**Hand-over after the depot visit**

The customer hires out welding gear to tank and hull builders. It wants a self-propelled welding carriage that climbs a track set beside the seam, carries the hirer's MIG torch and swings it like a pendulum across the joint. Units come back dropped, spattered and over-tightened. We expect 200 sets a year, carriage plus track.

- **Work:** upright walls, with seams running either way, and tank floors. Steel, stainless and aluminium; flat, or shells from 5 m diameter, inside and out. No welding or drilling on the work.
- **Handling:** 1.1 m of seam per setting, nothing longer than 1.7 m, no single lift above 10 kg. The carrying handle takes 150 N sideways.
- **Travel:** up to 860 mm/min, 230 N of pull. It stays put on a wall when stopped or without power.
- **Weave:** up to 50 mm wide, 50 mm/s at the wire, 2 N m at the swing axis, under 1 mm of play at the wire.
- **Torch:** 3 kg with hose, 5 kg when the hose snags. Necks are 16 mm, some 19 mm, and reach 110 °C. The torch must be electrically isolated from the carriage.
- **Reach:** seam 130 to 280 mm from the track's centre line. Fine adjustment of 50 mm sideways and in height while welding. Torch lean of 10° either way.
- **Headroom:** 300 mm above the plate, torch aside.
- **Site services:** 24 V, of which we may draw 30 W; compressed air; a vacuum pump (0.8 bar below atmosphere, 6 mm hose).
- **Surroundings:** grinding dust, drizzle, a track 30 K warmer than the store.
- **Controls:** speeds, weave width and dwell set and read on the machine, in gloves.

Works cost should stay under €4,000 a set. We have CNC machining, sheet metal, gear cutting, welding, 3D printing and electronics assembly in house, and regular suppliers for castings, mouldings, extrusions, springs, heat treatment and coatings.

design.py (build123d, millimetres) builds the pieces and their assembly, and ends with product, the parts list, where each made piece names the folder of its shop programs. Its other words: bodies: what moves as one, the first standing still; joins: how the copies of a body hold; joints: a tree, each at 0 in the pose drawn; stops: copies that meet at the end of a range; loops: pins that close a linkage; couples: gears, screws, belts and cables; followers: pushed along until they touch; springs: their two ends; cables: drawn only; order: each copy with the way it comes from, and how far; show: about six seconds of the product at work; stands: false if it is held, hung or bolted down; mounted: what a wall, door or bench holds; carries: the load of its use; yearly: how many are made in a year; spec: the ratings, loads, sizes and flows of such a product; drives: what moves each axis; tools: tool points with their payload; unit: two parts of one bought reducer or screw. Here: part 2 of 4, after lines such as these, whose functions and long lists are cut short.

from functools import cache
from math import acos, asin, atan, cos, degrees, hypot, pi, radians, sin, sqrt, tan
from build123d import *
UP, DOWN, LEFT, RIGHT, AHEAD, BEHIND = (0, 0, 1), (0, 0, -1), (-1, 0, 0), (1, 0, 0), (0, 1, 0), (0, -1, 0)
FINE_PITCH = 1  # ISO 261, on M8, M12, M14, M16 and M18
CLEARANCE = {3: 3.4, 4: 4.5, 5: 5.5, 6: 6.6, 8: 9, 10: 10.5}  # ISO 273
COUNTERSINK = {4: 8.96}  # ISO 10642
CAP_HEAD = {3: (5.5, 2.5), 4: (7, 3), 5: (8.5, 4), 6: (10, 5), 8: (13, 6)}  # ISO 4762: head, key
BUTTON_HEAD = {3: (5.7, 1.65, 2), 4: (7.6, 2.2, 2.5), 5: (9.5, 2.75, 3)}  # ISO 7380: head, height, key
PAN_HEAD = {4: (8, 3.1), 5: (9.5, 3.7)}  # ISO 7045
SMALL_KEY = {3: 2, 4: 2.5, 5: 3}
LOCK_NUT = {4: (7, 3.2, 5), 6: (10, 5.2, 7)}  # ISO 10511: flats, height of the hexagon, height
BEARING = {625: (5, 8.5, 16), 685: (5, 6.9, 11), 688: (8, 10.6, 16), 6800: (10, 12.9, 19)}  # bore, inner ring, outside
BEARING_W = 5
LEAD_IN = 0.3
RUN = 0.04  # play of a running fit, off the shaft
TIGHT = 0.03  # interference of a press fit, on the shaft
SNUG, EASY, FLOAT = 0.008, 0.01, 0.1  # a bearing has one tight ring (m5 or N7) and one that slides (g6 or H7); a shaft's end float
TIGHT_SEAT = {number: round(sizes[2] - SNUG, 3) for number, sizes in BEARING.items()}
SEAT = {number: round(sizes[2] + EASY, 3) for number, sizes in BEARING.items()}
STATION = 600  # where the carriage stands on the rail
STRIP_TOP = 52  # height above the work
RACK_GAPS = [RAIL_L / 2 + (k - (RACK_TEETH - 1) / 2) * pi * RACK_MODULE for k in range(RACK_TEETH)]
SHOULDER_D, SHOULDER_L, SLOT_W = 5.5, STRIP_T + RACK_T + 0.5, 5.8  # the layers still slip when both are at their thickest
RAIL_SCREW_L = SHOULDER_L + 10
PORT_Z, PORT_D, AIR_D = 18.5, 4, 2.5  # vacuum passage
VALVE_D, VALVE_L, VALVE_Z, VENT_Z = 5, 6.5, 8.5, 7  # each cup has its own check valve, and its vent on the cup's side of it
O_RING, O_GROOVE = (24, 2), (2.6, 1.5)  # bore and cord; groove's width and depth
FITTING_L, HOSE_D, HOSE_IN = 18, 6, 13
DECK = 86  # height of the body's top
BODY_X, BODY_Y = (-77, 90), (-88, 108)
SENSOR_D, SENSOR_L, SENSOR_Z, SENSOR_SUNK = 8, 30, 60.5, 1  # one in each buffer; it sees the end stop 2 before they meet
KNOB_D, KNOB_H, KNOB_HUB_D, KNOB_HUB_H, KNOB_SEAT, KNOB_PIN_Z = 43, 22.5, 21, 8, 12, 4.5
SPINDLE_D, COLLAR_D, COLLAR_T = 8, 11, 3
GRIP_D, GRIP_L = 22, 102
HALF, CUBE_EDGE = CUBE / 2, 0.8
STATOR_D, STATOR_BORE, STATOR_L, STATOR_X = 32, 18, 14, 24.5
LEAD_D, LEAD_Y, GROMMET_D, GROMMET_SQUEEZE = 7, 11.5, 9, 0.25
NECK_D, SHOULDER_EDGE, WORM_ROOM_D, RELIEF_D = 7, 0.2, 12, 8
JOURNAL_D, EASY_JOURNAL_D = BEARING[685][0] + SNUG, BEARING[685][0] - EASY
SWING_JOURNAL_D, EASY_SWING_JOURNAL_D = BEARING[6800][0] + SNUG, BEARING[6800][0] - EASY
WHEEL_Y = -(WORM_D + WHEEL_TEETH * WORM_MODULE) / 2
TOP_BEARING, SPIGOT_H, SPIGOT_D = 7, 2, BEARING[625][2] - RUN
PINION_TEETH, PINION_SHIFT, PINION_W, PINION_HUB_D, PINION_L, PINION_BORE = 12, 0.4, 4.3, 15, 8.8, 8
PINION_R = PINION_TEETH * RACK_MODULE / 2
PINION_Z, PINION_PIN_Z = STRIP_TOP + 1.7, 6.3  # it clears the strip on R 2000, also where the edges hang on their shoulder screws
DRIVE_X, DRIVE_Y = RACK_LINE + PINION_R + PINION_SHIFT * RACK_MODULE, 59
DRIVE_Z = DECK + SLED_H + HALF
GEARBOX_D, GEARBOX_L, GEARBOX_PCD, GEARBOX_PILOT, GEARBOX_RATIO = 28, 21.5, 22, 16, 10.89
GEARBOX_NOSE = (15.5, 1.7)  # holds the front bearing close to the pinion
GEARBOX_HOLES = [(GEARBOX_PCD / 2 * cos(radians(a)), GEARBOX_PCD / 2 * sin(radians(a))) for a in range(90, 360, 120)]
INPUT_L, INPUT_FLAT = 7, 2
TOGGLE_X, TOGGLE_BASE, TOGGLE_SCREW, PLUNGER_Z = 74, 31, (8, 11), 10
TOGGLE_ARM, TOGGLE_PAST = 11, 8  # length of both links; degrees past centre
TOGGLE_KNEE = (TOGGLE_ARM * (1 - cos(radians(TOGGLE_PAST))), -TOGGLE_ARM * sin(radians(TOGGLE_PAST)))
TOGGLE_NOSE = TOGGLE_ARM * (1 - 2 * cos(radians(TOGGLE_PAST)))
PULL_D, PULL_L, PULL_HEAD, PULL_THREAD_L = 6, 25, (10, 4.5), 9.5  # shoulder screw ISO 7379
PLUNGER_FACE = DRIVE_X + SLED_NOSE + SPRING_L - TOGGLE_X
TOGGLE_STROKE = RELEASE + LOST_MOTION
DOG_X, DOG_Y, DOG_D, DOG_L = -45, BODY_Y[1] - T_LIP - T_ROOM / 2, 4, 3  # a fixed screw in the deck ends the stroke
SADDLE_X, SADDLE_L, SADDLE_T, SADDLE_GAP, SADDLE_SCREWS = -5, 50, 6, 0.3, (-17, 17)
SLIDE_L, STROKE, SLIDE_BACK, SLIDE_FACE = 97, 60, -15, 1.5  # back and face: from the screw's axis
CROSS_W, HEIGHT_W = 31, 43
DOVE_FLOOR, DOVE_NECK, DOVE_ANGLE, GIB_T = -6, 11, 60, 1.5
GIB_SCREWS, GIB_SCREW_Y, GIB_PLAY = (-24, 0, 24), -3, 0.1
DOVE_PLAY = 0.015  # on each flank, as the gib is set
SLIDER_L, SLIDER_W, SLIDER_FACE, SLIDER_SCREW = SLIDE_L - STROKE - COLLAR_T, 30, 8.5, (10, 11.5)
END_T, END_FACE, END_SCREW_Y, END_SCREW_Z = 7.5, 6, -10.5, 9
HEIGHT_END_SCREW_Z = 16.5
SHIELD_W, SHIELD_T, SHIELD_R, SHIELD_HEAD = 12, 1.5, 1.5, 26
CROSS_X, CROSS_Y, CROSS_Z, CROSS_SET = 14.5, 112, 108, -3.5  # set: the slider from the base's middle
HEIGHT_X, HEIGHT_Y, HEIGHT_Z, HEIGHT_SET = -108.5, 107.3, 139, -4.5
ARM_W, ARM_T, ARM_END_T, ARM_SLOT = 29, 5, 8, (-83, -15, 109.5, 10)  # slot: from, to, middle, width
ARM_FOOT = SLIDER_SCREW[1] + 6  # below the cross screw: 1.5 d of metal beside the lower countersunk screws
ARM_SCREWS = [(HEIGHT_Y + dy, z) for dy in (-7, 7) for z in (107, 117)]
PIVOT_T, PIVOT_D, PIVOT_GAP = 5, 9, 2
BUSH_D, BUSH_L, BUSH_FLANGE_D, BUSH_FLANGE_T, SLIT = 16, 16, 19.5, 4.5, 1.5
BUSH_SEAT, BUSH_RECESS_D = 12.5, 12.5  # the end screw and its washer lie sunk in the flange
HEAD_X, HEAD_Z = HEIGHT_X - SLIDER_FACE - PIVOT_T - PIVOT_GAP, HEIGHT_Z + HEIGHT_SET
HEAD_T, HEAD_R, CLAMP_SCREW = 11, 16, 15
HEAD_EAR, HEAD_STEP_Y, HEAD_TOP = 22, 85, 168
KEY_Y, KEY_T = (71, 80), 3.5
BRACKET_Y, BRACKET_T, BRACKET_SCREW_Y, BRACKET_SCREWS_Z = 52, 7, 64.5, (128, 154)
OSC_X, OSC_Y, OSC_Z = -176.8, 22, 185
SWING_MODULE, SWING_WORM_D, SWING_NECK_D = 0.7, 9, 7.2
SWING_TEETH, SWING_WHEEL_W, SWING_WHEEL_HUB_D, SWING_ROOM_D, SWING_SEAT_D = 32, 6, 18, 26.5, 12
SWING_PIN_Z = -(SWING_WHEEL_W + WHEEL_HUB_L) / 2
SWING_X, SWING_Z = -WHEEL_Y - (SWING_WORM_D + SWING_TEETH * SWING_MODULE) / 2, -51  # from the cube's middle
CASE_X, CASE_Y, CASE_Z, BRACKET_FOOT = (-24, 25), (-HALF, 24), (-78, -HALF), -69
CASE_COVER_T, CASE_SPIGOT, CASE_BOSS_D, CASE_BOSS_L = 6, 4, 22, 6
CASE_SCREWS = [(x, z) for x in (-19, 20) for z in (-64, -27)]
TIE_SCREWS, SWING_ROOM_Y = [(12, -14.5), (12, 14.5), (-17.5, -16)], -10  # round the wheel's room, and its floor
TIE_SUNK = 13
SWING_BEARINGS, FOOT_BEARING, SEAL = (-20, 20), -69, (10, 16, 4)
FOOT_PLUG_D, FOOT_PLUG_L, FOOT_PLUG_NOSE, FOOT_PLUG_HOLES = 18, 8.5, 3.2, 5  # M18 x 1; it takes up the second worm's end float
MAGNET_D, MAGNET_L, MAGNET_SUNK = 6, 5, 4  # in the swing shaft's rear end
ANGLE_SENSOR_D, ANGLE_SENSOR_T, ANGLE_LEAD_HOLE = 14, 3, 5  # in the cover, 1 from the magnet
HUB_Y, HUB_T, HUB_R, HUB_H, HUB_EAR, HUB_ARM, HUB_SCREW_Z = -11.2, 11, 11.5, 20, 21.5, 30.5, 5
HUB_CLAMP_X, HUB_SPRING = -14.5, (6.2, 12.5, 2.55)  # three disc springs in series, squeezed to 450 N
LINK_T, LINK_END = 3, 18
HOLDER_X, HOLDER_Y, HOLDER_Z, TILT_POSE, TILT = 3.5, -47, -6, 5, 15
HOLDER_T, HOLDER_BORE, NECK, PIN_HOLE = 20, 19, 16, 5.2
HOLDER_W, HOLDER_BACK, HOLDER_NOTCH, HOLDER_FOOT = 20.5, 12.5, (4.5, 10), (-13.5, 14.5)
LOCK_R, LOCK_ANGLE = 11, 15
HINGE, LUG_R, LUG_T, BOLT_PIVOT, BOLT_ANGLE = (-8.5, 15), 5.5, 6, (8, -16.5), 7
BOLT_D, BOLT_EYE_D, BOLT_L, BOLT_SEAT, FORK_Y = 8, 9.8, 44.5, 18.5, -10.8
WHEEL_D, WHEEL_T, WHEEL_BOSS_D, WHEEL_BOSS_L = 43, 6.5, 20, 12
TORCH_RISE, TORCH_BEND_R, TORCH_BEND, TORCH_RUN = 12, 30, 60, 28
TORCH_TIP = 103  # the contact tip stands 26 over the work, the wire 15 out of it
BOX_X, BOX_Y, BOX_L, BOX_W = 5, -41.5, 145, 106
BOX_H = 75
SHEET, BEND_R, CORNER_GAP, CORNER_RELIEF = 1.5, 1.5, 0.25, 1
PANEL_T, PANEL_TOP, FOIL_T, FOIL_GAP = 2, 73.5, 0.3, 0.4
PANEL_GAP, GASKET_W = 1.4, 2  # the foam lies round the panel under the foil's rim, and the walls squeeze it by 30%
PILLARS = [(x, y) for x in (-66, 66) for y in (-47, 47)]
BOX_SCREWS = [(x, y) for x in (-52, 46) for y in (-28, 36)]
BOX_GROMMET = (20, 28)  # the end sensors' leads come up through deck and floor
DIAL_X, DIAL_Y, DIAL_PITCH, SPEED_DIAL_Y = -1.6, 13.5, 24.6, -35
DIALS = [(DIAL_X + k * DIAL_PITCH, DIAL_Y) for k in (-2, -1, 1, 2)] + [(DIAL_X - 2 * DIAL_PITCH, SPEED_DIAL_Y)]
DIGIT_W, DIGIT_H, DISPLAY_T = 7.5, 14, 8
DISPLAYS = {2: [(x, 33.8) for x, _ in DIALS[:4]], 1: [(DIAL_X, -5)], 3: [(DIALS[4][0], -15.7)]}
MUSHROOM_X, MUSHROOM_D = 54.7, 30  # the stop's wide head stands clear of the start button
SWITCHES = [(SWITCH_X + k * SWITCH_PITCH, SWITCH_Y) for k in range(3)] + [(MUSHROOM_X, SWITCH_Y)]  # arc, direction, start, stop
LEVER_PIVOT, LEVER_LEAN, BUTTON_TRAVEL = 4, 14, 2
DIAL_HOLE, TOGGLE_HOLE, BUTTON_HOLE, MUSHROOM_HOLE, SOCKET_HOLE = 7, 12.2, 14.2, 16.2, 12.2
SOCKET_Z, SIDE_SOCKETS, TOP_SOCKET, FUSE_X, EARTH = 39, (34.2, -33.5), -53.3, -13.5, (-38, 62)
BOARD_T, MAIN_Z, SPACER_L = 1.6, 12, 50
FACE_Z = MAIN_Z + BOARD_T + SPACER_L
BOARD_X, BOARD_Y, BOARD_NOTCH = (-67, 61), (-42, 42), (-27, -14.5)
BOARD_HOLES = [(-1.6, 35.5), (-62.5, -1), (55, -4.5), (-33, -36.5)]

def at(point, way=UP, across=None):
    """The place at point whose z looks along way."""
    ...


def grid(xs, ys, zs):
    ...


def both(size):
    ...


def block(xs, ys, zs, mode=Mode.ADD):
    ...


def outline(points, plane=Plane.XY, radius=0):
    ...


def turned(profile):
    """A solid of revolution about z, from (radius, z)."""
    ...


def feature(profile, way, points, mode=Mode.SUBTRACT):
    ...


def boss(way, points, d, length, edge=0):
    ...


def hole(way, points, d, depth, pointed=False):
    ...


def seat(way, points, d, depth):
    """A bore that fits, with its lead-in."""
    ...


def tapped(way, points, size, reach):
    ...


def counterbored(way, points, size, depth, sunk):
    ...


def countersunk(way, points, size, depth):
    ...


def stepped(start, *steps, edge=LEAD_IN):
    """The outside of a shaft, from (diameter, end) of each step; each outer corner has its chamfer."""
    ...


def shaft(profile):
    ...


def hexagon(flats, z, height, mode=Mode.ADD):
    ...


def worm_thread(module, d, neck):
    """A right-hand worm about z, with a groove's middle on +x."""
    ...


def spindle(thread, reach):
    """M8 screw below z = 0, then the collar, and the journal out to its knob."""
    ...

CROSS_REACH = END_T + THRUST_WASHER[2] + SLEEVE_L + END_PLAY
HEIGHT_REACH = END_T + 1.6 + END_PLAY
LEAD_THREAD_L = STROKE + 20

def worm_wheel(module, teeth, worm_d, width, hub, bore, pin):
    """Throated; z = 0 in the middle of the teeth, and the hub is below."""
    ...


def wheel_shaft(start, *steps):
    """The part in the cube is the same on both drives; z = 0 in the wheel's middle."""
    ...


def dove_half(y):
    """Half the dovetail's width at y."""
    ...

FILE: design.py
def slide_base(width, end_screw_z):
    land = SLIDE_FACE - 0.5
    side = [(SLIDE_FACE, dove_half(land)), (land, dove_half(land)), (DOVE_FLOOR, dove_half(DOVE_FLOOR))]
    groove = [(y, z + GIB_T) for y, z in side] + [(y, -z) for y, z in reversed(side)]
    with BuildPart() as part:
        block(both(SLIDE_L / 2), (SLIDE_BACK, SLIDE_FACE), both(width / 2))
        extrude(outline(groove, Plane.YZ), SLIDE_L / 2, both=True, mode=Mode.SUBTRACT)
        hole(UP, grid(GIB_SCREWS, [GIB_SCREW_Y], [width / 2]), 5, width / 2)
        tapped(RIGHT, grid([SLIDE_L / 2], [END_SCREW_Y], both(end_screw_z)), 4, 9)
        tapped(LEFT, grid([-SLIDE_L / 2], [END_SCREW_Y], both(END_SCREW_Z)), 4, 6.5)
    return part.part


def make_cross_base():
    with BuildPart() as part:
        add(slide_base(CROSS_W, END_SCREW_Z))
        tapped(DOWN, [(SADDLE_X + x - CROSS_X, END_SCREW_Y + 0.5, -CROSS_W / 2) for x in SADDLE_SCREWS], 4, 8)
    return part.part


def make_height_base():
    with BuildPart() as part:
        add(slide_base(HEIGHT_W, HEIGHT_END_SCREW_Z))
        hole(BEHIND, [(z - HEIGHT_Z, SLIDE_BACK, HEIGHT_Y - y) for y, z in ARM_SCREWS], 4, DOVE_FLOOR - SLIDE_BACK)
    return part.part


def gib_section():
    low, high = DOVE_FLOOR + 0.1, SLIDE_FACE - 0.6
    return [(low, dove_half(low)), (low, dove_half(low) + GIB_T - GIB_PLAY), (high, dove_half(high) + GIB_T - GIB_PLAY), (high, dove_half(high))]


def make_gib():
    with BuildPart() as part:
        extrude(outline(gib_section(), Plane.YZ), SLIDE_L / 2 - 0.1, both=True)
    return part.part


def make_slider():
    root, low, land = SLIDE_FACE + 0.3, DOVE_FLOOR + RUN, DOVE_FLOOR + 0.6
    side = [(SLIDER_FACE, SLIDER_W / 2), (root, SLIDER_W / 2), (root, dove_half(root) - DOVE_PLAY), (land, dove_half(land) - DOVE_PLAY), (low, dove_half(land) - DOVE_PLAY)]
    with BuildPart() as part:
        extrude(outline(side + [(y, -z) for y, z in reversed(side)], Plane.YZ), SLIDER_L / 2, both=True)
        block(both(SLIDER_L / 2), (END_FACE - 0.4, SLIDER_FACE), both(SHIELD_W / 2 + 0.5), Mode.SUBTRACT)
        hole(RIGHT, [(SLIDER_L / 2, 0, 0)], SPINDLE_D, SLIDER_L)
        hole(AHEAD, slider_screws(0, SLIDER_FACE), 4, SLIDER_FACE - root)
    return part.part


def slider_screws(x, y):
    return [(x + dx, y, z) for dx in both(SLIDER_SCREW[0]) for z in both(SLIDER_SCREW[1])]


def end_plate(width, end_screw_z):
    """x = 0 on the base's end."""
    with BuildPart() as part:
        block((0, END_T), (SLIDE_BACK, END_FACE), both(width / 2))
        seat(RIGHT, [(END_T, 0, 0)], SPINDLE_D, END_T)
        counterbored(RIGHT, grid([END_T], [END_SCREW_Y], both(end_screw_z)), 4, END_T, 4.2)
        tapped(AHEAD, grid([END_T / 2], [END_FACE], both(END_SCREW_Z)), 3, 4.5)
    return part.part


def make_cross_end_plate():
    return end_plate(CROSS_W, END_SCREW_Z)


def make_height_end_plate():
    return end_plate(HEIGHT_W, HEIGHT_END_SCREW_Z)


def make_spatter_shield():
    """Covers the screw; its foot is the slider's far stop."""
    start, end, outer = -SLIDE_L / 2, SLIDE_L / 2, SHIELD_R + SHIELD_T
    top, knee = END_FACE + SHIELD_T, (start + SHIELD_R, END_FACE - SHIELD_R)
    with BuildPart() as part:
        with BuildSketch():
            with Locations(knee):
                Circle(outer)
                Circle(SHIELD_R, mode=Mode.SUBTRACT)
                Rectangle(outer, outer, align=(Align.MAX, Align.MIN), mode=Mode.INTERSECT)
        extrude(amount=SHIELD_W / 2, both=True)
        block((knee[0], end), (END_FACE, top), both(SHIELD_W / 2))
        block((end, end + END_T), (END_FACE, top), both(SHIELD_HEAD / 2))
        block((start - SHIELD_T, start), (DOVE_FLOOR, knee[1]), both(SHIELD_W / 2))
        block((start - SHIELD_T, start), (SLIDE_BACK, 0), both(SHIELD_HEAD / 2 + 1))
        hole(AHEAD, grid([end + END_T / 2], [top], both(END_SCREW_Z)), CLEARANCE[3], SHIELD_T)
        hole(LEFT, grid([start - SHIELD_T], [END_SCREW_Y], both(END_SCREW_Z)), CLEARANCE[4], SHIELD_T)
    return part.part


def make_cross_screw():
    return spindle(LEAD_THREAD_L, CROSS_REACH)


def make_height_screw():
    return spindle(LEAD_THREAD_L, HEIGHT_REACH)


ARM_X = CROSS_X + CROSS_SET


def make_arm():
    """Origin on the cross screw, in the slider's middle."""
    xs = HEIGHT_X - SLIDE_BACK - ARM_X, SLIDER_L / 2
    back, under = SLIDER_FACE + ARM_T, CROSS_W / 2 + 1
    start, end, middle, width = ARM_SLOT
    with BuildPart() as part:
        block(xs, (back - ARM_W, back), (-ARM_FOOT, under + ARM_T))
        with BuildSketch(Plane.XZ.offset(-SLIDER_FACE)):
            with Locations((xs[0] + ARM_END_T, under)):
                RectangleRounded(150, 50, 3.2, align=(Align.MIN, Align.MAX))
        extrude(amount=ARM_W, mode=Mode.SUBTRACT)
        with BuildSketch(Plane.XY.offset(under)):
            with Locations(((start + end) / 2 - ARM_X, middle - CROSS_Y)):
                SlotOverall(end - start, width)
        extrude(amount=ARM_T, mode=Mode.SUBTRACT)
        countersunk(AHEAD, slider_screws(0, back), 4, ARM_T)
        hole(LEFT, [(xs[0], y - CROSS_Y, z - CROSS_Z) for y, z in ARM_SCREWS], CLEARANCE[4], ARM_END_T)
    return part.part


# ================================================================ oscillator
def make_pivot():
    """z = 0 on the height slider; the bush is pressed onto the knurled pin."""
    shoulder = PIVOT_T + PIVOT_GAP
    with BuildPart() as part:
        shaft(stepped(0, (42, PIVOT_T), (14, shoulder), (PIVOT_D + TIGHT, shoulder + BUSH_SEAT)))
        tapped(UP, [(0, 0, shoulder + BUSH_SEAT)], 4, 9)
        countersunk(UP, grid(both(SLIDER_SCREW[0]), both(SLIDER_SCREW[1]), [PIVOT_T]), 4, PIVOT_T)
    return part.part


def make_insulating_bush():
    """Its flange keeps the clamp on it."""
    with BuildPart() as part:
        shaft(stepped(0, (BUSH_D - 0.02, BUSH_L - BUSH_FLANGE_T), (BUSH_FLANGE_D, BUSH_L)))
        seat(DOWN, [(0, 0, 0)], PIVOT_D, BUSH_L)
        hole(UP, [(0, 0, BUSH_L)], BUSH_RECESS_D, BUSH_L - BUSH_SEAT)
    return part.part


def make_head_plate():
    """Origin on the pivot, on the face toward the slide."""
    foot, step, top = BRACKET_Y - HEIGHT_Y, HEAD_STEP_Y - HEIGHT_Y, HEAD_TOP - HEAD_Z
    with BuildPart() as part:
        block((-HEAD_T, 0), (foot, HEAD_R), (-HEAD_R, HEAD_EAR))
        fillet(part.edges().filter_by(Axis.X).group_by(Axis.Z)[0].sort_by(Axis.Y)[-1], HEAD_R - 2)
        block((-HEAD_T, 0), (foot, step), (0, top))
        fillet([e for e in part.edges().filter_by(Axis.X) if (e.center() - Vector(-HEAD_T / 2, step, HEAD_EAR)).length < 0.1], 3.2)
        block((-HEAD_T, KEY_T - HEAD_T), [y - HEIGHT_Y for y in KEY_Y], (-HEAD_R, top), Mode.SUBTRACT)
        seat(RIGHT, [(0, 0, 0)], BUSH_D, HEAD_T)
        block((-HEAD_T, 0), both(SLIT / 2), (0, HEAD_EAR), Mode.SUBTRACT)
        mouth = (-HEAD_T / 2, HEAD_R, CLAMP_SCREW)
        tapped(AHEAD, [mouth], 6, 25)
        hole(AHEAD, [mouth], CLEARANCE[6], HEAD_R)
        counterbored(RIGHT, [(0, BRACKET_SCREW_Y - HEIGHT_Y, z - HEAD_Z) for z in BRACKET_SCREWS_Z], 5, HEAD_T, 5.5)
    return part.part


def make_bracket():
    """Origin in the middle of the oscillator's cube."""
    face, foot = HEAD_X - HEAD_T - OSC_X, BRACKET_Y - OSC_Y
    key, leg, tip = [y - OSC_Y for y in KEY_Y], face - BRACKET_T, face + KEY_T - 0.2
    points = [(CASE_X[0], foot), (face, foot), (face, key[0] + RUN), (tip, key[0] + RUN), (tip, key[1] - RUN),
              (leg, key[1] - RUN), (leg, foot + BRACKET_T), (CASE_X[0], foot + BRACKET_T)]
    with BuildPart() as part:
        extrude(outline(points, Plane.XY.offset(BRACKET_FOOT)), CASE_Z[1] - BRACKET_FOOT - 0.5, dir=UP)
        hole(BEHIND, [(SWING_X, foot, SWING_Z)], ANGLE_LEAD_HOLE, BRACKET_T)
        hole(RIGHT, [(face, BRACKET_SCREW_Y - OSC_Y, z - OSC_Z) for z in BRACKET_SCREWS_Z], 5, BRACKET_T)
        counterbored(AHEAD, [(x, foot + BRACKET_T, z) for x, z in CASE_SCREWS], 4, BRACKET_T, 4.2)
    return part.part


def make_swing_case():
    """Origin in the middle of the cube that stands on it."""
    front, back, top = *CASE_Y, SPIGOT_H - HALF
    axis = lambda y: [(SWING_X, y, SWING_Z)]
    foot, screws = [(-WHEEL_Y, 0, CASE_Z[0])], [(*p, CASE_Z[0]) for p in TIE_SCREWS]
    with BuildPart() as part:
        block(CASE_X, CASE_Y, CASE_Z)
        chamfer(part.edges().filter_by(Axis.Y), 1.5)
        boss(UP, [(-WHEEL_Y, 0, -HALF)], SPIGOT_D, SPIGOT_H, LEAD_IN)
        boss(BEHIND, axis(front), CASE_BOSS_D, CASE_BOSS_L, LEAD_IN)
        seat(AHEAD, axis(back), SWING_ROOM_D, back - SWING_ROOM_Y)
        seat(AHEAD, axis(SWING_ROOM_Y), SEAT[6800], SWING_ROOM_Y - SWING_BEARINGS[0])
        seat(BEHIND, axis(front - CASE_BOSS_L), SEAL[1], SEAL[2] + 0.5)
        hole(BEHIND, axis(front - CASE_BOSS_L), 14, 10)
        hole(DOWN, foot, WORM_ROOM_D, top - CASE_Z[0])
        hole(DOWN, foot, SEAT[625], FOOT_BEARING + BEARING_W + 0.5 - CASE_Z[0])
        hole(DOWN, foot, FOOT_PLUG_D - FINE_PITCH, FOOT_BEARING - CASE_Z[0])
        hole(DOWN, foot, FOOT_PLUG_D, FOOT_BEARING - CASE_Z[0] - 1.6 * FINE_PITCH)
        counterbored(DOWN, screws, 3, CASE_Z[1] - CASE_Z[0], TIE_SUNK)
        tapped(AHEAD, [(x, back, z) for x, z in CASE_SCREWS], 4, 7.2)
    return part.part


def make_swing_cover():
    back = CASE_Y[1]
    with BuildPart() as part:
        block(CASE_X, (back, back + CASE_COVER_T), CASE_Z)
        chamfer(part.edges().filter_by(Axis.Y), 1.5)
        boss(BEHIND, [(SWING_X, back, SWING_Z)], SWING_ROOM_D - RUN, CASE_SPIGOT, LEAD_IN)
        seat(BEHIND, [(SWING_X, SWING_BEARINGS[1], SWING_Z)], TIGHT_SEAT[6800], BEARING_W)
        hole(BEHIND, [(SWING_X, SWING_BEARINGS[1], SWING_Z)], ANGLE_SENSOR_D, CASE_SPIGOT + CASE_COVER_T)
        hole(BEHIND, [(x, back, z) for x, z in CASE_SCREWS], CLEARANCE[4], CASE_COVER_T)
    return part.part


def make_foot_plug():
    """z = 0 on the rim that bears on the outer ring; it is turned by a pin spanner."""
    with BuildPart() as part:
        shaft(stepped(-FOOT_PLUG_L, (FOOT_PLUG_D, -FOOT_PLUG_NOSE), (BEARING[625][2] - 0.5, 0), edge=0.6))
        hole(UP, [(0, 0, 0)], 11, 1)
        hole(DOWN, grid(both(FOOT_PLUG_HOLES), [0], [-FOOT_PLUG_L]), 3, 4, pointed=True)
    return part.part


def make_second_worm():
    with BuildPart() as part:
        add(wheel_shaft(FOOT_BEARING, (JOURNAL_D, FOOT_BEARING + BEARING_W), (SWING_NECK_D, SWING_Z + 11)))
        with Locations((0, 0, SWING_Z)):
            add(worm_thread(SWING_MODULE, SWING_WORM_D, SWING_NECK_D))
    return part.part


def make_swing_wheel():
    return worm_wheel(SWING_MODULE, SWING_TEETH, SWING_WORM_D, SWING_WHEEL_W, SWING_WHEEL_HUB_D, SWING_SEAT_D, 3)


SWING_BUSH_Y = CASE_Y[0] - CASE_BOSS_L - 0.2


def make_swing_shaft():
    """z = 0 in the wheel's middle; a screw draws the bush onto the knurled end, and keeps it there."""
    near, far = SWING_BEARINGS
    with BuildPart() as part:
        shaft(stepped(SWING_BUSH_Y - BUSH_SEAT, (PIVOT_D + TIGHT, SWING_BUSH_Y), (SWING_JOURNAL_D, near + BEARING_W), (SWING_SEAT_D - EASY, SWING_WHEEL_W / 2),
                      (14, SWING_WHEEL_W / 2 + 3), (SWING_SEAT_D, far - FLOAT), (EASY_SWING_JOURNAL_D, far + BEARING_W), edge=SHOULDER_EDGE))
        hole(RIGHT, [(SWING_SEAT_D / 2, 0, SWING_PIN_Z)], 3, SWING_SEAT_D)
        tapped(DOWN, [(0, 0, SWING_BUSH_Y - BUSH_SEAT)], 4, 9)
        hole(UP, [(0, 0, far + BEARING_W)], MAGNET_D, MAGNET_SUNK)
    return part.part


def make_swing_hub():
    """Origin on the swing shaft, in the hub's middle. Disc springs draw it shut, so that it slips at 4 N m, and a knock on the torch spares the wheel's teeth."""
    with BuildPart() as part:
        with BuildSketch(Plane.XZ) as side:
            Circle(HUB_R)
            with Locations(((HUB_ARM - HUB_EAR) / 2, 0)):
                Rectangle(HUB_ARM + HUB_EAR, HUB_H)
            fillet([v for v in side.vertices() if abs(abs(v.Y) - HUB_H / 2) < 0.01 and abs(v.X) < HUB_R], 3.2)
        extrude(amount=HUB_T / 2, both=True)
        seat(AHEAD, [(0, HUB_T / 2, 0)], BUSH_D, HUB_T)
        block((-HUB_EAR, 0), both(HUB_T / 2), both(SLIT / 2), Mode.SUBTRACT)
        hole(UP, [(HUB_CLAMP_X, 0, HUB_H / 2)], CLEARANCE[6], HUB_H)
        tapped(RIGHT, grid([HUB_ARM], [0], both(HUB_SCREW_Z)), 5, 9)
    return part.part


# ================================================================ torch holder
def make_link_plate():
    """Flat in xy: x along the rail, y the height; origin on the tilt pivot."""
    hub = (HUB_Y - HOLDER_Y, -HOLDER_Z)
    with BuildPart() as part:
        with BuildSketch():
            add(outline([(-LINK_END, -12), (16, -12), (hub[0] + 6, hub[1] - 11), (hub[0] + 6, hub[1] + 11), (6, hub[1] + 11), (-LINK_END, 8)], radius=4))
            with Locations((0, 0), *[(hub[0], hub[1] + dy) for dy in both(HUB_SCREW_Z)]):
                Circle(CLEARANCE[5] / 2, mode=Mode.SUBTRACT)
            play = degrees((CLEARANCE[5] - 5) / 2 / LOCK_R)
            with BuildLine(mode=Mode.PRIVATE) as arc:
                CenterArc((0, 0), LOCK_R, LOCK_ANGLE - TILT + play, 2 * (TILT - play))
            SlotArc(arc.line.edge(), CLEARANCE[5], mode=Mode.SUBTRACT)
        extrude(amount=LINK_T)
    return part.part


HOLDER_FACE = HUB_ARM - HOLDER_X
LOCK = (LOCK_R * cos(radians(LOCK_ANGLE)), LOCK_R * sin(radians(LOCK_ANGLE)))


def make_holder():
    """Origin in the middle of the torch's bore, which lies on z."""
    half, notch = HOLDER_T / 2, (HOLDER_BACK, HOLDER_BACK + HOLDER_NOTCH[0])
    with BuildPart() as part:
        block((0.5, HOLDER_BACK), (-HOLDER_W - 1, HOLDER_W), both(half))
        block(notch, both(HOLDER_NOTCH[1]), both(half))
        block((notch[1], HOLDER_FACE), HOLDER_FOOT, both(half))
        with BuildSketch():
            with Locations((HINGE[0] - LUG_R, HINGE[1])):
                RectangleRounded(HOLDER_BACK - HINGE[0], 2 * LUG_R, LUG_R - 0.1, align=(Align.MIN, Align.CENTER))
        extrude(amount=LUG_T / 2, both=True)
        hole(UP, [(0, 0, half)], HOLDER_BORE, HOLDER_T)
        block((0, HOLDER_BACK), (-HOLDER_W - 1, FORK_Y), both(BOLT_EYE_D / 2 + 0.1), Mode.SUBTRACT)
        hole(UP, [(*HINGE, half)], PIN_HOLE, HOLDER_T)
        hole(UP, [(*BOLT_PIVOT, half)], 5, HOLDER_T)
        hole(UP, [(*BOLT_PIVOT, half)], PIN_HOLE, half)
        tapped(RIGHT, [(HOLDER_FACE, 0, 0)], 5, 9)
        tapped(RIGHT, [(HOLDER_FACE, *LOCK)], 5, 6)
        hole(UP, [(HOLDER_BACK + 5.5, -5.5, half)], 3, HOLDER_T)
    return part.part


def on_bolt(along, aside):
    """A place in the holder, along the swing bolt from its pivot, and aside toward the torch."""
    a = radians(BOLT_ANGLE)
    return BOLT_PIVOT[0] - along * cos(a) - aside * sin(a), BOLT_PIVOT[1] - along * sin(a) + aside * cos(a)


def make_jaw():
    half = HOLDER_T / 2
    points = [(-5.5, 7.5), (-2.5, 12), (-2.5, 17), (-5.5, HOLDER_W), (-12.5, HOLDER_W), (-15.5, 5), (-14, -5),
              on_bolt(BOLT_SEAT, BOLT_D + 2.3), on_bolt(BOLT_SEAT, -5), on_bolt(BOLT_SEAT - 8, -5), (-2.5, -9)]
    with BuildPart() as part:
        with BuildSketch() as side:
            add(outline(points))
            fillet(side.vertices().sort_by_distance((*points[7], 0))[0], 3.2)
            Circle(HOLDER_BORE / 2, mode=Mode.SUBTRACT)
        extrude(amount=half, both=True)
        block((-20, 0), (HINGE[1] - LUG_R - 1.5, HOLDER_W), both(LUG_T / 2 + 0.1), Mode.SUBTRACT)
        block((-20, 0), (-30, -12.5), both(BOLT_D / 2 + 0.2), Mode.SUBTRACT)
        hole(UP, [(*HINGE, half)], 5, HOLDER_T)
        hole(UP, [(*HINGE, half)], PIN_HOLE, half)
    return part.part


def make_swing_bolt():
    """z = 0 on its pivot, which lies on x."""
    with BuildPart() as part:
        eye = [(3, -4.5), (BOLT_EYE_D / 2, -2.5), (BOLT_EYE_D / 2, 4), (BOLT_D / 2, 5)]
        shaft(eye + [(BOLT_D / 2, BOLT_L - 0.8), (BOLT_D / 2 - 0.8, BOLT_L)])
        hole(RIGHT, [(BOLT_EYE_D / 2, 0, 0)], PIN_HOLE, BOLT_EYE_D)
        tapped(UP, [(0, 0, BOLT_L)], 4, 6)
    return part.part


def make_handwheel():
    with BuildPart() as part:
        shaft(stepped(0, (WHEEL_BOSS_D, WHEEL_BOSS_L), (WHEEL_D, WHEEL_BOSS_L + WHEEL_T), edge=0.5))
        hole(DOWN, [(0, 0, 0)], BOLT_D, WHEEL_BOSS_L + WHEEL_T)
    return part.part


def make_torch_sleeve():
    """Slit, so that the jaw squeezes it onto the neck; without it the holder takes a neck of 19."""
    waist, end = HOLDER_T / 2 + 0.1, HOLDER_T / 2 + 1.6
    with BuildPart() as part:
        shaft(stepped(-end, (HOLDER_BORE + 1.6, -waist), (HOLDER_BORE, waist), (HOLDER_BORE + 1.6, end), edge=0.2))
        hole(UP, [(0, 0, end)], NECK, 2 * end)
        block(both(SLIT / 2), (0, -HOLDER_BORE), both(end), Mode.SUBTRACT)
    return part.part


# ================================================================ control box; origin in the middle of its underside
def bent_wall(plane, span, length, width):
    """A bend and its wall, span from the middle; the wall is wider than the bend."""
    outer = BEND_R + SHEET
    with BuildPart() as wall:
        with BuildSketch(plane):
            with Locations((span - outer, outer)):
                Circle(outer)
                Circle(BEND_R, mode=Mode.SUBTRACT)
                Rectangle(outer, outer, align=(Align.MIN, Align.MAX), mode=Mode.INTERSECT)
            with Locations((span, outer)):
                Rectangle(SHEET, CORNER_RELIEF, align=(Align.MAX, Align.MIN))
        extrude(amount=length / 2, both=True)
        with BuildSketch(plane):
            with Locations((span, BOX_H)):
                Rectangle(SHEET, BOX_H - outer - CORNER_RELIEF, align=(Align.MAX, Align.MAX))
        extrude(amount=width / 2, both=True)
    return wall.part


FLOOR_L, FLOOR_W = BOX_L - 2 * (BEND_R + SHEET), BOX_W - 2 * (BEND_R + SHEET)
END_WALL_W = BOX_W - 2 * (SHEET + CORNER_GAP)
CLINCH_D = 4.2


def make_control_box():
    # The corners and their reliefs are welded shut and dressed before coating
    long_bend, short_bend = FLOOR_L - 2 * CORNER_RELIEF, FLOOR_W - 2 * CORNER_RELIEF
    with BuildPart() as part:
        block(both(FLOOR_L / 2), both(short_bend / 2), (0, SHEET))
        block(both(long_bend / 2), both(FLOOR_W / 2), (0, SHEET))
        with PolarLocations(0, 2):
            add(bent_wall(Plane.XZ, BOX_L / 2, short_bend, END_WALL_W))
            add(bent_wall(Plane.YZ, BOX_W / 2, long_bend, BOX_L))
        hole(DOWN, [(*p, 0) for p in PILLARS], 3, SHEET)
        hole(DOWN, [(*p, 0) for p in BOARD_HOLES], CLINCH_D, SHEET)
        hole(DOWN, [(*p, 0) for p in BOX_SCREWS], CLEARANCE[4], SHEET)
        hole(DOWN, [(*BOX_GROMMET, 0)], GROMMET_D, SHEET)
        hole(RIGHT, grid([BOX_L / 2], SIDE_SOCKETS, [SOCKET_Z]), SOCKET_HOLE, SHEET)
        hole(RIGHT, [(BOX_L / 2, *EARTH)], CLEARANCE[4], SHEET)
        hole(AHEAD, [(TOP_SOCKET, BOX_W / 2, SOCKET_Z)], SOCKET_HOLE, SHEET)
        hole(BEHIND, [(FUSE_X, -BOX_W / 2, SOCKET_Z)], SOCKET_HOLE, SHEET)
    return part.part


def box_opening(gap):
    with BuildSketch() as sketch:
        RectangleRounded(BOX_L - 2 * (SHEET + gap), BOX_W - 2 * (SHEET + gap), 1.5)
    return sketch.sketch


def panel_outline(gap, dial_hole):
    with BuildSketch() as sketch:
        add(box_opening(gap))
        for places, d in ((PILLARS, CLEARANCE[3]), (DIALS + [(DIAL_X, DIAL_Y)], dial_hole), (SWITCHES[:2], TOGGLE_HOLE), (SWITCHES[2:3], BUTTON_HOLE), (SWITCHES[3:], MUSHROOM_HOLE)):
            with Locations(*places):
                Circle(d / 2, mode=Mode.SUBTRACT)
    return sketch.sketch


def make_panel():
    with BuildPart() as part:
        with BuildSketch():
            add(panel_outline(PANEL_GAP, DIAL_HOLE))
            for digits, places in DISPLAYS.items():
                with Locations(*places):
                    Rectangle(digits * DIGIT_W + 0.8, DIGIT_H + 0.8, mode=Mode.SUBTRACT)
        extrude(amount=PANEL_T)
    return part.part


def make_panel_foil():
    """Stuck onto the panel; it closes the displays' windows and wipes the dials' shafts."""
    with BuildPart() as part:
        extrude(panel_outline(FOIL_GAP, 6.2), FOIL_T)
    return part.part


def make_panel_gasket():
    with BuildPart() as part:
        extrude(box_opening(PANEL_GAP - GASKET_W), PANEL_T)
        extrude(box_opening(PANEL_GAP), PANEL_T, mode=Mode.SUBTRACT)
    return part.part


MAIN_OUTLINE = [(BOARD_X[0], BOARD_Y[0]), (BOARD_X[1], BOARD_Y[0]), (BOARD_X[1], BOARD_Y[1]), (BOARD_X[0], BOARD_Y[1])]
FACE_OUTLINE = [MAIN_OUTLINE[0], (BOARD_NOTCH[0], BOARD_Y[0]), BOARD_NOTCH, (BOARD_X[1], BOARD_NOTCH[1]), *MAIN_OUTLINE[2:]]
BOARD_R, BOARD_HOLE_D = 2, 3.2
POT_TABS, ENCODER_TABS = (2, 4.4), (2.6, 5.6)  # holes for their fixing tabs, and how far from the shaft


def bare_board(points):
    with BuildPart() as part:
        extrude(outline(points, radius=BOARD_R), BOARD_T, dir=UP)
        hole(DOWN, [(*p, 0) for p in BOARD_HOLES], BOARD_HOLE_D, BOARD_T)
    return part.part


def make_main_board():
    return bare_board(MAIN_OUTLINE)


def make_display_board():
    with BuildPart() as part:
        add(bare_board(FACE_OUTLINE))
        for places, (d, span) in ((DIALS, POT_TABS), ([(DIAL_X, DIAL_Y)], ENCODER_TABS)):
            hole(DOWN, [(x, y + dy, 0) for x, y in places for dy in both(span)], d, BOARD_T)
    return part.part

# ================================================================ standard parts
def shank(size, length):
    edge = 0.12 * size
    return [(0, -length), (size / 2 - edge, -length), (size / 2, edge - length)]


@cache
def cap_screw(size, length):
    head, key = CAP_HEAD[size]
    with BuildPart() as part:
        add(turned([*shank(size, length), (size / 2, 0), (head / 2, 0), (head / 2, 0.9 * size), (0.45 * head, size), (0, size)]))
        hexagon(key, size, -0.55 * size, Mode.SUBTRACT)
    return part.part


def make_low_screw():
    """DIN 7984, M5 x 16."""
    with BuildPart() as part:
        add(turned([*shank(5, 16), (2.5, 0), (4.25, 0), (4.25, 3), (3.75, 3.5), (0, 3.5)]))
        hexagon(3, 3.5, -2.5, Mode.SUBTRACT)
    return part.part


def make_plunger_screw():
    """ISO 7379; z = 0 on the shoulder's end."""
    head, height = PULL_HEAD
    with BuildPart() as part:
        add(turned([*shank(5, PULL_THREAD_L), (2.5, 0), (PULL_D / 2, 0), (PULL_D / 2, PULL_L), (head / 2, PULL_L), (head / 2, PULL_L + height), (0, PULL_L + height)]))
        hexagon(3, PULL_L + height, -2.5, Mode.SUBTRACT)
    return part.part


@cache
def sunk_screw(size, length):
    with BuildPart() as part:
        add(turned([*shank(size, length), (size / 2, -0.62 * size), (COUNTERSINK[size] / 2, 0), (0, 0)]))
        hexagon(SMALL_KEY[size], 0, -0.44 * size, Mode.SUBTRACT)
    return part.part


def domed_screw(size, length, head, height, rim):
    with BuildPart() as part:
        with BuildSketch(Plane.XZ):
            with BuildLine():
                Polyline((0.27 * head, height), (0, height), *shank(size, length), (size / 2, 0), (head / 2, 0), (head / 2, rim))
                RadiusArc((head / 2, rim), (0.27 * head, height), -0.45 * head)
            make_face()
        revolve(axis=Axis.Z)
    return part.part


@cache
def button_screw(size, length):
    head, height, key = BUTTON_HEAD[size]
    with BuildPart() as part:
        add(domed_screw(size, length, head, height, 0.15 * height))
        hexagon(key, height, -0.6 * height, Mode.SUBTRACT)
    return part.part


@cache
def pan_screw(size, length):
    head, height = PAN_HEAD[size]
    with BuildPart() as part:
        add(domed_screw(size, length, head, height, 0.4 * height))
        with Locations((0, 0, height)):
            Box(size, 0.2 * size, 1.1 * height, mode=Mode.SUBTRACT)
            Box(0.2 * size, size, 1.1 * height, mode=Mode.SUBTRACT)
    return part.part


def make_rail_screw():
    """Its shoulder seats on the edge, and leaves strip and rack free under the head."""
    with BuildPart() as part:
        add(pan_screw(4, RAIL_SCREW_L))
        boss(DOWN, [(0, 0, 0)], SHOULDER_D, SHOULDER_L)
    return part.part


@cache
def set_screw(size, length):
    with BuildPart() as part:
        add(turned([*shank(size, length), (size / 2, 0), (0, 0)]))
        hexagon(size / 2, 0, -0.45 * min(size, length), Mode.SUBTRACT)
    return part.part


def make_dog_screw():
    """ISO 4028, M6 x 8; z = 0 where the dog begins."""
    with BuildPart() as part:
        shaft([(DOG_D / 2, -DOG_L), (DOG_D / 2, 0), (3, 0), (3, 8 - DOG_L)])
        hexagon(3, 8 - DOG_L, -2, Mode.SUBTRACT)
    return part.part


@cache
def ring(bore, outside, height):
    return turned([(bore / 2, 0), (outside / 2, 0), (outside / 2, height), (bore / 2, height)])


def make_eye_nut():
    """DIN 582, M8, for the safety line."""
    with BuildPart() as part:
        shaft([(10, 0), (10, 3), (7, 8.5)])
        with Locations(at((0, 0, 18.5), RIGHT)):
            Torus(14, 4)
        hole(DOWN, [(0, 0, 0)], 8, 12)
    return part.part


@cache
def lock_nut(size):
    flats, body, height = LOCK_NUT[size]
    with BuildPart() as part:
        hexagon(flats, 0, body)
        boss(UP, [(0, 0, body)], flats - 0.5, height - body, 0.5)
        hole(DOWN, [(0, 0, 0)], size, height)
    return part.part


@cache
def spring_pin(d, length):
    """ISO 8752, as it sits in its hole."""
    with BuildPart() as part:
        shaft(stepped(0, (d, length), edge=d / 10))
        hole(DOWN, [(0, 0, 0)], 0.6 * d, length)
        block((0, d), both(0.1), (0, length), Mode.SUBTRACT)
    return part.part


def dowel(d, length):
    with BuildPart() as part:
        shaft(stepped(0, (d, length), edge=d / 10))
    return part.part


def inner_ring(number):
    return ring(*BEARING[number][:2], BEARING_W)


def outer_ring(number):
    return ring(BEARING[number][1] + 0.4, BEARING[number][2], BEARING_W)


def make_dome_nut():
    with BuildPart() as part:
        hexagon(16, 0, 8)
        add(turned([(0, 0), (8, 0), (9.3, 1), (9.3, 7), (8, 8), (0, 8)]), mode=Mode.INTERSECT)
        boss(UP, [(0, 0, 8)], 15.2, 4.4)
        with Locations((0, 0, 12.4)):
            Sphere(7.6, arc_size1=0, align=(Align.CENTER, Align.CENTER, Align.MIN))
        hole(DOWN, [(0, 0, 0)], 10, 12)
    return part.part


def make_o_ring():
    """Drawn round; the disc squeezes it by a quarter."""
    with BuildPart() as part:
        with BuildSketch(Plane.XZ):
            with Locations((sum(O_RING) / 2, 0)):
                Circle(O_RING[1] / 2)
        revolve(axis=Axis.Z)
    return part.part


# ================================================================ bought units
def make_hose_fitting():
    with BuildPart() as part:
        hexagon(10, 0, 6)
        shaft([(2.5, -4), (2.5, 1), (4.8, 1), (4.8, FITTING_L - 2), (4, FITTING_L - 2), (4, FITTING_L)])
        hole(UP, [(0, 0, FITTING_L)], HOSE_D, HOSE_IN)
        hole(UP, [(0, 0, FITTING_L)], AIR_D, FITTING_L + 4)
    return part.part


def make_check_valve():
    """Lets air only out of the cup, through a throttle: a holed hose vents no cup, and one open cup leaves the pump its vacuum."""
    with BuildPart() as part:
        shaft(stepped(0, (VALVE_D - RUN, VALVE_L)))
        hole(DOWN, [(0, 0, 0)], AIR_D, VALVE_L)
    return part.part


def make_vent_screw():
    """Seals on its ring; half a turn lets the air in, and the cup comes off."""
    with BuildPart() as part:
        shaft([(2.5, -4), (2.5, 0), (4.5, 0), (4.5, 4), (6, 4), (6, 8)])
    return part.part


def make_star_knob():
    hub, rim, top = KNOB_HUB_D / 2, KNOB_D / 2, KNOB_H
    with BuildPart() as part:
        with BuildSketch(Plane.XZ):
            with BuildLine():
                Polyline((9.5, top - 0.6), (10, top - 1.4), (11.5, top - 1.4), (12.5, top - 0.4))
                RadiusArc((12.5, top - 0.4), (rim, top - 4), 16)
                Polyline((rim, top - 4), (rim, KNOB_HUB_H + 1), (rim - 1, KNOB_HUB_H), (hub, KNOB_HUB_H), (hub, 0.8), (hub - 0.8, 0), (0, 0), (0, top))
                RadiusArc((0, top), (9.5, top - 0.6), 76)
            make_face()
        revolve(axis=Axis.Z)
        with PolarLocations(30, 5, 36):
            Cylinder(13, 3 * top, mode=Mode.SUBTRACT)
        hole(DOWN, [(0, 0, 0)], SPINDLE_D, KNOB_SEAT)
        hole(RIGHT, [(hub, 0, KNOB_PIN_Z)], 3, KNOB_HUB_D)
    return part.part


def make_grip():
    r, collar = GRIP_D / 2, GRIP_L - 11.5
    with BuildPart() as part:
        with BuildSketch(Plane.XZ):
            with BuildLine():
                Polyline((0, GRIP_L), *shank(10, 18), (5, 0), (r - 0.8, 0), (r - 0.8, collar), (r + 0.3, collar))
                RadiusArc((r + 0.3, collar), (r - 1.5, collar + 3), -2)
                RadiusArc((r - 1.5, collar + 3), (0, GRIP_L), -9.6)
            make_face()
        revolve(axis=Axis.Z)
        with BuildSketch(Plane.XY.offset(10)):
            with PolarLocations(r - 1.1, 8, 22.5):
                Circle(1.3)
        extrude(amount=collar - 10)
    return part.part


def make_stator():
    """Nine wound teeth, with the ring of Hall sensors behind them."""
    with BuildPart() as part:
        add(ring(STATOR_D - 4, STATOR_D - 0.04, STATOR_L))
        with BuildSketch():
            with PolarLocations((STATOR_BORE + STATOR_D - 3) / 4, 9):
                Rectangle((STATOR_D - 3 - STATOR_BORE) / 2, 5.2)
        extrude(amount=STATOR_L)
        with Locations((0, 0, STATOR_L)):
            add(ring(STATOR_BORE + 1, STATOR_D - 3, 1.5))
    return part.part


def make_end_sensor():
    """z = 0 on its face."""
    with BuildPart() as part:
        shaft(stepped(-SENSOR_L, (6.5, 3 - SENSOR_L), (SENSOR_D, 0)))
    return part.part


def make_angle_sensor():
    """Its moulded sleeve takes the lead through the bracket."""
    with BuildPart() as part:
        shaft(stepped(0, (ANGLE_SENSOR_D - RUN, ANGLE_SENSOR_T), (ANGLE_LEAD_HOLE - 0.4, ANGLE_SENSOR_T + BRACKET_T + 1)))
    return part.part


def make_gearbox_case():
    """z = 0 on the face that is screwed to the sled."""
    with BuildPart() as part:
        shaft(stepped(-GEARBOX_L - GEARBOX_NOSE[1], (GEARBOX_NOSE[0], -GEARBOX_L), (GEARBOX_D, 0), (GEARBOX_PILOT - RUN, 2)))
        hole(UP, [(0, 0, 2)], 12.2, 2 + GEARBOX_L - 6)
        hole(DOWN, [(0, 0, -GEARBOX_L - GEARBOX_NOSE[1])], PINION_BORE + 0.06, 6 + GEARBOX_NOSE[1])
        hole(DOWN, [(*p, -GEARBOX_L) for p in GEARBOX_HOLES], 3.2, GEARBOX_L)
        hole(DOWN, [(*p, -GEARBOX_L) for p in GEARBOX_HOLES], 5.7, 2.5)
    return part.part


def make_gearbox_input():
    with BuildPart() as part:
        boss(DOWN, [(0, 0, 1)], 12.1, INPUT_L + 3)
        with BuildSketch(Plane.XY.offset(1)):
            Circle(EASY_JOURNAL_D / 2 + 0.01)
            with Locations((INPUT_FLAT + 0.01, 0)):
                Rectangle(2, JOURNAL_D + 1, align=(Align.MIN, Align.CENTER), mode=Mode.SUBTRACT)
        extrude(amount=-INPUT_L - 1.5, mode=Mode.SUBTRACT)
    return part.part


def make_gearbox_output():
    end = PINION_Z - DECK
    with BuildPart() as part:
        shaft(stepped(end + 0.4, (PINION_BORE - 0.01, 6.05 - GEARBOX_L), (12.1, -INPUT_L - 2.1)))
        hole(RIGHT, [(PINION_BORE / 2, 0, end + PINION_PIN_Z)], 2, PINION_BORE)
    return part.part


def make_toggle_base():
    """Origin on the plunger's line, over the middle of the foot."""
    half, low = TOGGLE_BASE / 2, -PLUNGER_Z
    with BuildPart() as part:
        with BuildSketch(Plane.XY.offset(low)):
            RectangleRounded(TOGGLE_BASE, TOGGLE_BASE, 2.5)
        extrude(amount=3)
        boss(LEFT, [(-half, 0, 0)], 13, 10.5, 0.5)
        block((-half - 4, -half), both(3), (low, -5))
        block((-half - 1, -half + 1), both(3), (low, -5))
        block((TOGGLE_ARM - 3.5, half - 1), both(2.5), (low, 0))
        boss(AHEAD, [(TOGGLE_ARM, -2.5, 0)], 7, 5)
        boss(AHEAD, [(TOGGLE_ARM, -6.5, 0)], 3, 13)
        block(both(2), both(2.5), (low, TOGGLE_KNEE[1] - 3.2))  # the link rests here, past centre
        hole(RIGHT, [(-half + 1, 0, 0)], 8.06, 13)
        hole(UP, grid(both(TOGGLE_SCREW[0]), both(TOGGLE_SCREW[1]), [low + 3]), CLEARANCE[4], 3)
    return part.part


def make_toggle_lever():
    knee = TOGGLE_KNEE
    with BuildPart() as part:
        cheek = outline([(TOGGLE_ARM + 4, -3.6), (TOGGLE_ARM + 4, 3.5), (3, 9), (-1, 27), (-9, 27), (-3.5, 6), (-3.5, knee[1] - 3.2)], Plane.XZ, 1.5)
        extrude(cheek, 5.6, both=True)
        block((-10, 20), both(2.6), (-6, 14), Mode.SUBTRACT)
        hole(AHEAD, [(TOGGLE_ARM, 6, 0), (knee[0], 6, knee[1])], 3.06, 12)
    return part.part


def make_toggle_grip():
    with BuildPart() as part:
        with BuildSketch(Plane.XY.offset(27)):
            with Locations((-5, 0)):
                RectangleRounded(11, 9.5, 4)
        extrude(amount=18, dir=(-0.15, 0, 1))
        fillet(part.edges().group_by(Axis.Z)[-1], 2.5)
    return part.part


def make_toggle_link():
    knee = TOGGLE_KNEE
    with BuildPart() as part:
        with BuildSketch(Plane.XZ):
            SlotCenterPoint(((knee[0] + TOGGLE_NOSE) / 2, knee[1] / 2), knee, 6.4)
        extrude(amount=2.5, both=True)
        boss(AHEAD, [(knee[0], -6.5, knee[1]), (TOGGLE_NOSE, -6.5, 0)], 3, 13)
    return part.part


def make_toggle_plunger():
    collar = -TOGGLE_BASE / 2 - 10.5 - TOGGLE_STROKE
    with BuildPart() as part:
        boss(RIGHT, [(PLUNGER_FACE, 0, 0)], 8, TOGGLE_NOSE - 4 - PLUNGER_FACE)
        boss(RIGHT, [(PLUNGER_FACE, 0, 0)], 13, collar - PLUNGER_FACE)
        hole(LEFT, [(PLUNGER_FACE, 0, 0)], 5, PULL_THREAD_L + 2)
        block((TOGGLE_NOSE - 4.2, TOGGLE_NOSE), both(5.6), both(3))
        boss(AHEAD, [(TOGGLE_NOSE, -5.6, 0)], 6, 11.2)
        block((TOGGLE_NOSE - 3.4, TOGGLE_NOSE + 4), both(2.6), both(5), Mode.SUBTRACT)
        hole(AHEAD, [(TOGGLE_NOSE, 6, 0)], 3.06, 12)
    return part.part


TORCH_WAY = (0, -sin(radians(TORCH_BEND)), cos(radians(TORCH_BEND)))
TORCH_KNEE = Vector(0, -TORCH_BEND_R * (1 - cos(radians(TORCH_BEND))), TORCH_RISE + TORCH_BEND_R * sin(radians(TORCH_BEND)))


def make_torch_neck():
    with BuildPart() as part:
        with BuildLine() as path:
            Line((0, 0, 18 - TORCH_TIP), (0, 0, TORCH_RISE))
            TangentArc((0, 0, TORCH_RISE), TORCH_KNEE, tangent=UP)
            Line(TORCH_KNEE, TORCH_KNEE + Vector(TORCH_WAY) * (TORCH_RUN + 20))
        with BuildSketch(Plane.XY.offset(18 - TORCH_TIP)):
            Circle(NECK / 2)
            Circle(NECK / 2 - 2.5, mode=Mode.SUBTRACT)
        sweep(path=path.line)
        feature([(0, 0), (2, 0), (3, 8), (5.5, 10), (NECK / 2, 18), (NECK / 2, 19), (0, 19)], UP, [(0, 0, -TORCH_TIP)], Mode.ADD)
    return part.part


def make_torch_handle():
    """z = 0 on its front; the hose leaves at the far end."""
    with BuildPart() as part:
        for z, width, height in ((0, 33, 36), (25, 34, 38), (55, 31, 35), (95, 31, 36), (135, 29, 31)):
            with BuildSketch(Plane.XY.offset(z)):
                RectangleRounded(width, height, 12)
        loft()
        feature([(0, 135), (13, 135), (10.5, 175), (0, 175)], UP, [(0, 0, 0)], Mode.ADD)
        hole(DOWN, [(0, 0, 0)], NECK, 20)
    return part.part


def make_socket():
    """M12 panel socket; z = 0 on the wall's outside."""
    with BuildPart() as part:
        shaft([(4, -12), (4, -8), (6, -8), (6, 6.2)])
        hexagon(15, 0, 2.5)
    return part.part


@cache
def panel_nut(size):
    with BuildPart() as part:
        hexagon(size + 3, 0, 2.5)
        hole(DOWN, [(0, 0, 0)], size, 2.5)
    return part.part


def make_plug():
    """A knurled coupling ring, and the shell with its small screw."""
    with BuildPart() as part:
        shaft(stepped(2.5, (16, 7), (12, 16)))
        with Locations((0, 0, 4.75)), PolarLocations(8.2, 30):
            Cylinder(0.5, 4.5, mode=Mode.SUBTRACT)
        boss(AHEAD, [(0, 5.5, 9.5)], 2.8, 1.2, 0.3)
        block(both(1.4), (6.3, 6.7), (9.25, 9.75), Mode.SUBTRACT)
        hole(DOWN, [(0, 0, 2.5)], 12, 3.7)
    return part.part


def plug_boot(end):
    """Shrunk over the plug's cable clamp."""
    with BuildPart() as part:
        with BuildSketch(Plane.XZ):
            with BuildLine():
                Spline((6.4, 16), (6.5, 20), (5.9, 24), (6.6, 27.5), (5.2, 31), (4.2, 33))
                Polyline((4.2, 33), (4.1, end), (LEAD_D / 2, end), (LEAD_D / 2, 18), (0, 18), (0, 16), (6.4, 16))
            make_face()
        revolve(axis=Axis.Z)
    return part.part


def make_fuse_holder():
    with BuildPart() as part:
        shaft(stepped(-24, (10, -8), (12, 0), (15, 2), (12, 12), edge=0.6))
    return part.part


def make_grommet():
    """Its hole squeezes it by a fifth, so that it grips the lead."""
    with BuildPart() as part:
        shaft([(GROMMET_D / 2 + GROMMET_SQUEEZE, -8), (GROMMET_D / 2 + GROMMET_SQUEEZE, 0)])
        hole(UP, [(0, 0, 0)], LEAD_D, 8)
    return part.part


def make_toggle_switch():
    """z = 0 on the panel's face."""
    with BuildPart() as part:
        block(both(7), both(10), (-PANEL_T - 16, -PANEL_T))
        shaft([(6, -PANEL_T), (6, 6), (4, 6)])
        shaft([(5.2, 6), (4.8, 8), (4.4, 8.6)])
        feature([(0, 0), (4.2, 0), (2.7, LEVER_PIVOT - 8.6), (2.7, LEVER_PIVOT - 11.3), (0, LEVER_PIVOT - 11.3)], UP, [(0, 0, 8.6)])
    return part.part


def make_switch_lever():
    with BuildPart() as part:
        with Locations(Pos(0, 0, LEVER_PIVOT) * Rot(-LEVER_LEAN, 0, 0)):
            Sphere(2.67)
            Cone(2, 3, 18, align=(Align.CENTER, Align.CENTER, Align.MIN))
            with Locations((0, 0, 18)):
                Sphere(3.1)
    return part.part


def make_button_body():
    with BuildPart() as part:
        shaft(stepped(-20, (11, -10), (14, 0), (16.6, 4), edge=0.5))
        hole(UP, [(0, 0, 4)], 12.26, 3 + BUTTON_TRAVEL)
    return part.part


def make_mushroom_body():
    with BuildPart() as part:
        shaft(stepped(-20, (15, -10), (16, 0), (20, 4), edge=0.5))
        hole(UP, [(0, 0, 4)], 12.26, 3 + BUTTON_TRAVEL)
    return part.part


def make_mushroom_head():
    """Its underside stays clear of the body's rim when it is pressed."""
    r = MUSHROOM_D / 2
    with BuildPart() as part:
        shaft([(6.1, 1), (6.1, 8), (r - 1, 8), (r, 9), (r, 13), (r - 4, 16)])
    return part.part


def make_button_cap():
    with BuildPart() as part:
        boss(UP, [(0, 0, 1)], 12.2, 5.5)
        fillet(part.edges().sort_by(Axis.Z)[-1], 2)
    return part.part


SHAFT_TOP = PANEL_TOP - FACE_Z - BOARD_T + 10


def make_control_body():
    """Of a potentiometer or the encoder; z = 0 on the board."""
    with BuildPart() as part:
        block(both(5), both(5.5), (0, 5.5))
        hole(UP, [(0, 0, 5.5)], 6.06, 4.5)
    return part.part


def make_control_shaft():
    with BuildPart() as part:
        boss(UP, [(0, 0, 1)], 6, SHAFT_TOP - 1)
    return part.part


def make_dial():
    with BuildPart() as part:
        shaft([(7.4, 0), (7.4, 2), (6.6, 3), (6, 12), (5.4, 12.6)])
        with Locations((0, 0, 9)):
            with PolarLocations(6.9, 14):
                Cylinder(0.9, 11, mode=Mode.SUBTRACT)
        block((1, 6), both(0.35), (12.2, 12.6), Mode.SUBTRACT)  # pointer
        hole(DOWN, [(0, 0, 0)], 6, 9)
    return part.part


@cache
def display(digits):
    """Seven-segment display; z = 0 on the board."""
    with BuildPart() as part:
        block(both(digits * DIGIT_W / 2), both(DIGIT_H / 2), (0, DISPLAY_T))
        with BuildSketch(Plane.XY.offset(DISPLAY_T)):
            with GridLocations(DIGIT_W, 0, digits, 1):
                with GridLocations(0, 4.2, 1, 3):
                    Rectangle(3.2, 0.8)
                with GridLocations(4.4, 4.2, 2, 2):
                    Rectangle(0.8, 3.4)
                with Locations((3.2, -4.5)):
                    Circle(0.4)
        extrude(amount=-0.3, mode=Mode.SUBTRACT)
    return part.part


@cache
def header(pins, pitch, width, height, top):
    """A keyed header with its plug; z = 0 on the board."""
    half = (pins + 1) * pitch / 2
    with BuildPart() as part:
        block(both(half), both(width / 2), (0, height))
        block(both(half - 0.9), both(width / 2 - 0.8), (height, top))
        block(both(1.5), (-width / 2, 0.8 - width / 2), (3, height), Mode.SUBTRACT)
    return part.part


def hex_spacer(length, stud):
    with BuildPart() as part:
        hexagon(5.5, 0, length)
        hole(UP, [(0, 0, length)], 3, 9)
        if stud:
            boss(DOWN, [(0, 0, 0)], 3, stud)
        else:
            hole(DOWN, [(0, 0, 0)], 3, 10)
    return part.part


def make_clinch_stud():
    with BuildPart() as part:
        boss(UP, [(0, 0, 0)], 3, 8)
    return part.part


# ================================================================ where the groups stand
RAIL = Rot(90, 0, 0)  # the work stands upright
CAR = RAIL * Pos(0, STATION, 0)
STRIP = RAIL * Pos(0, 0, STRIP_TOP)
TOP = CAR * Pos(0, 0, DECK)
DRIVE = CAR * Pos(DRIVE_X, DRIVE_Y, DRIVE_Z)
OSC = CAR * Pos(OSC_X, OSC_Y, OSC_Z)
HEADS = (DRIVE, OSC * Rot(0, 0, 90))
WORMS = [head * at((0, 0, 0), RIGHT, BEHIND) for head in HEADS]
WHEELS = [head * at((0, WHEEL_Y, 0), UP, AHEAD) for head in HEADS]
MOTORS = [head * at((HALF, 0, 0), RIGHT, across) for head, across in zip(HEADS, (DOWN, UP))]
GEARBOX = TOP * Pos(DRIVE_X, DRIVE_Y + WHEEL_Y, 0)
MESH = min((y - STATION - DRIVE_Y - WHEEL_Y for y in RACK_GAPS), key=abs)
OUTPUT = GEARBOX * Rot(0, 0, 180 - degrees(MESH / PINION_R))
PINION = OUTPUT * Pos(0, 0, PINION_Z - DECK)
SLED = TOP * Pos(DRIVE_X, DRIVE_Y, 0)
TOGGLE = TOP * Pos(TOGGLE_X, DRIVE_Y, PLUNGER_Z)
PLUNGER = TOGGLE * at((PLUNGER_FACE, 0, 0), LEFT, UP)
SENSORS = [CAR * at((0, y - side[1] * SENSOR_SUNK, SENSOR_Z), side, RIGHT) for y, side in zip(BODY_Y, (BEHIND, AHEAD))]
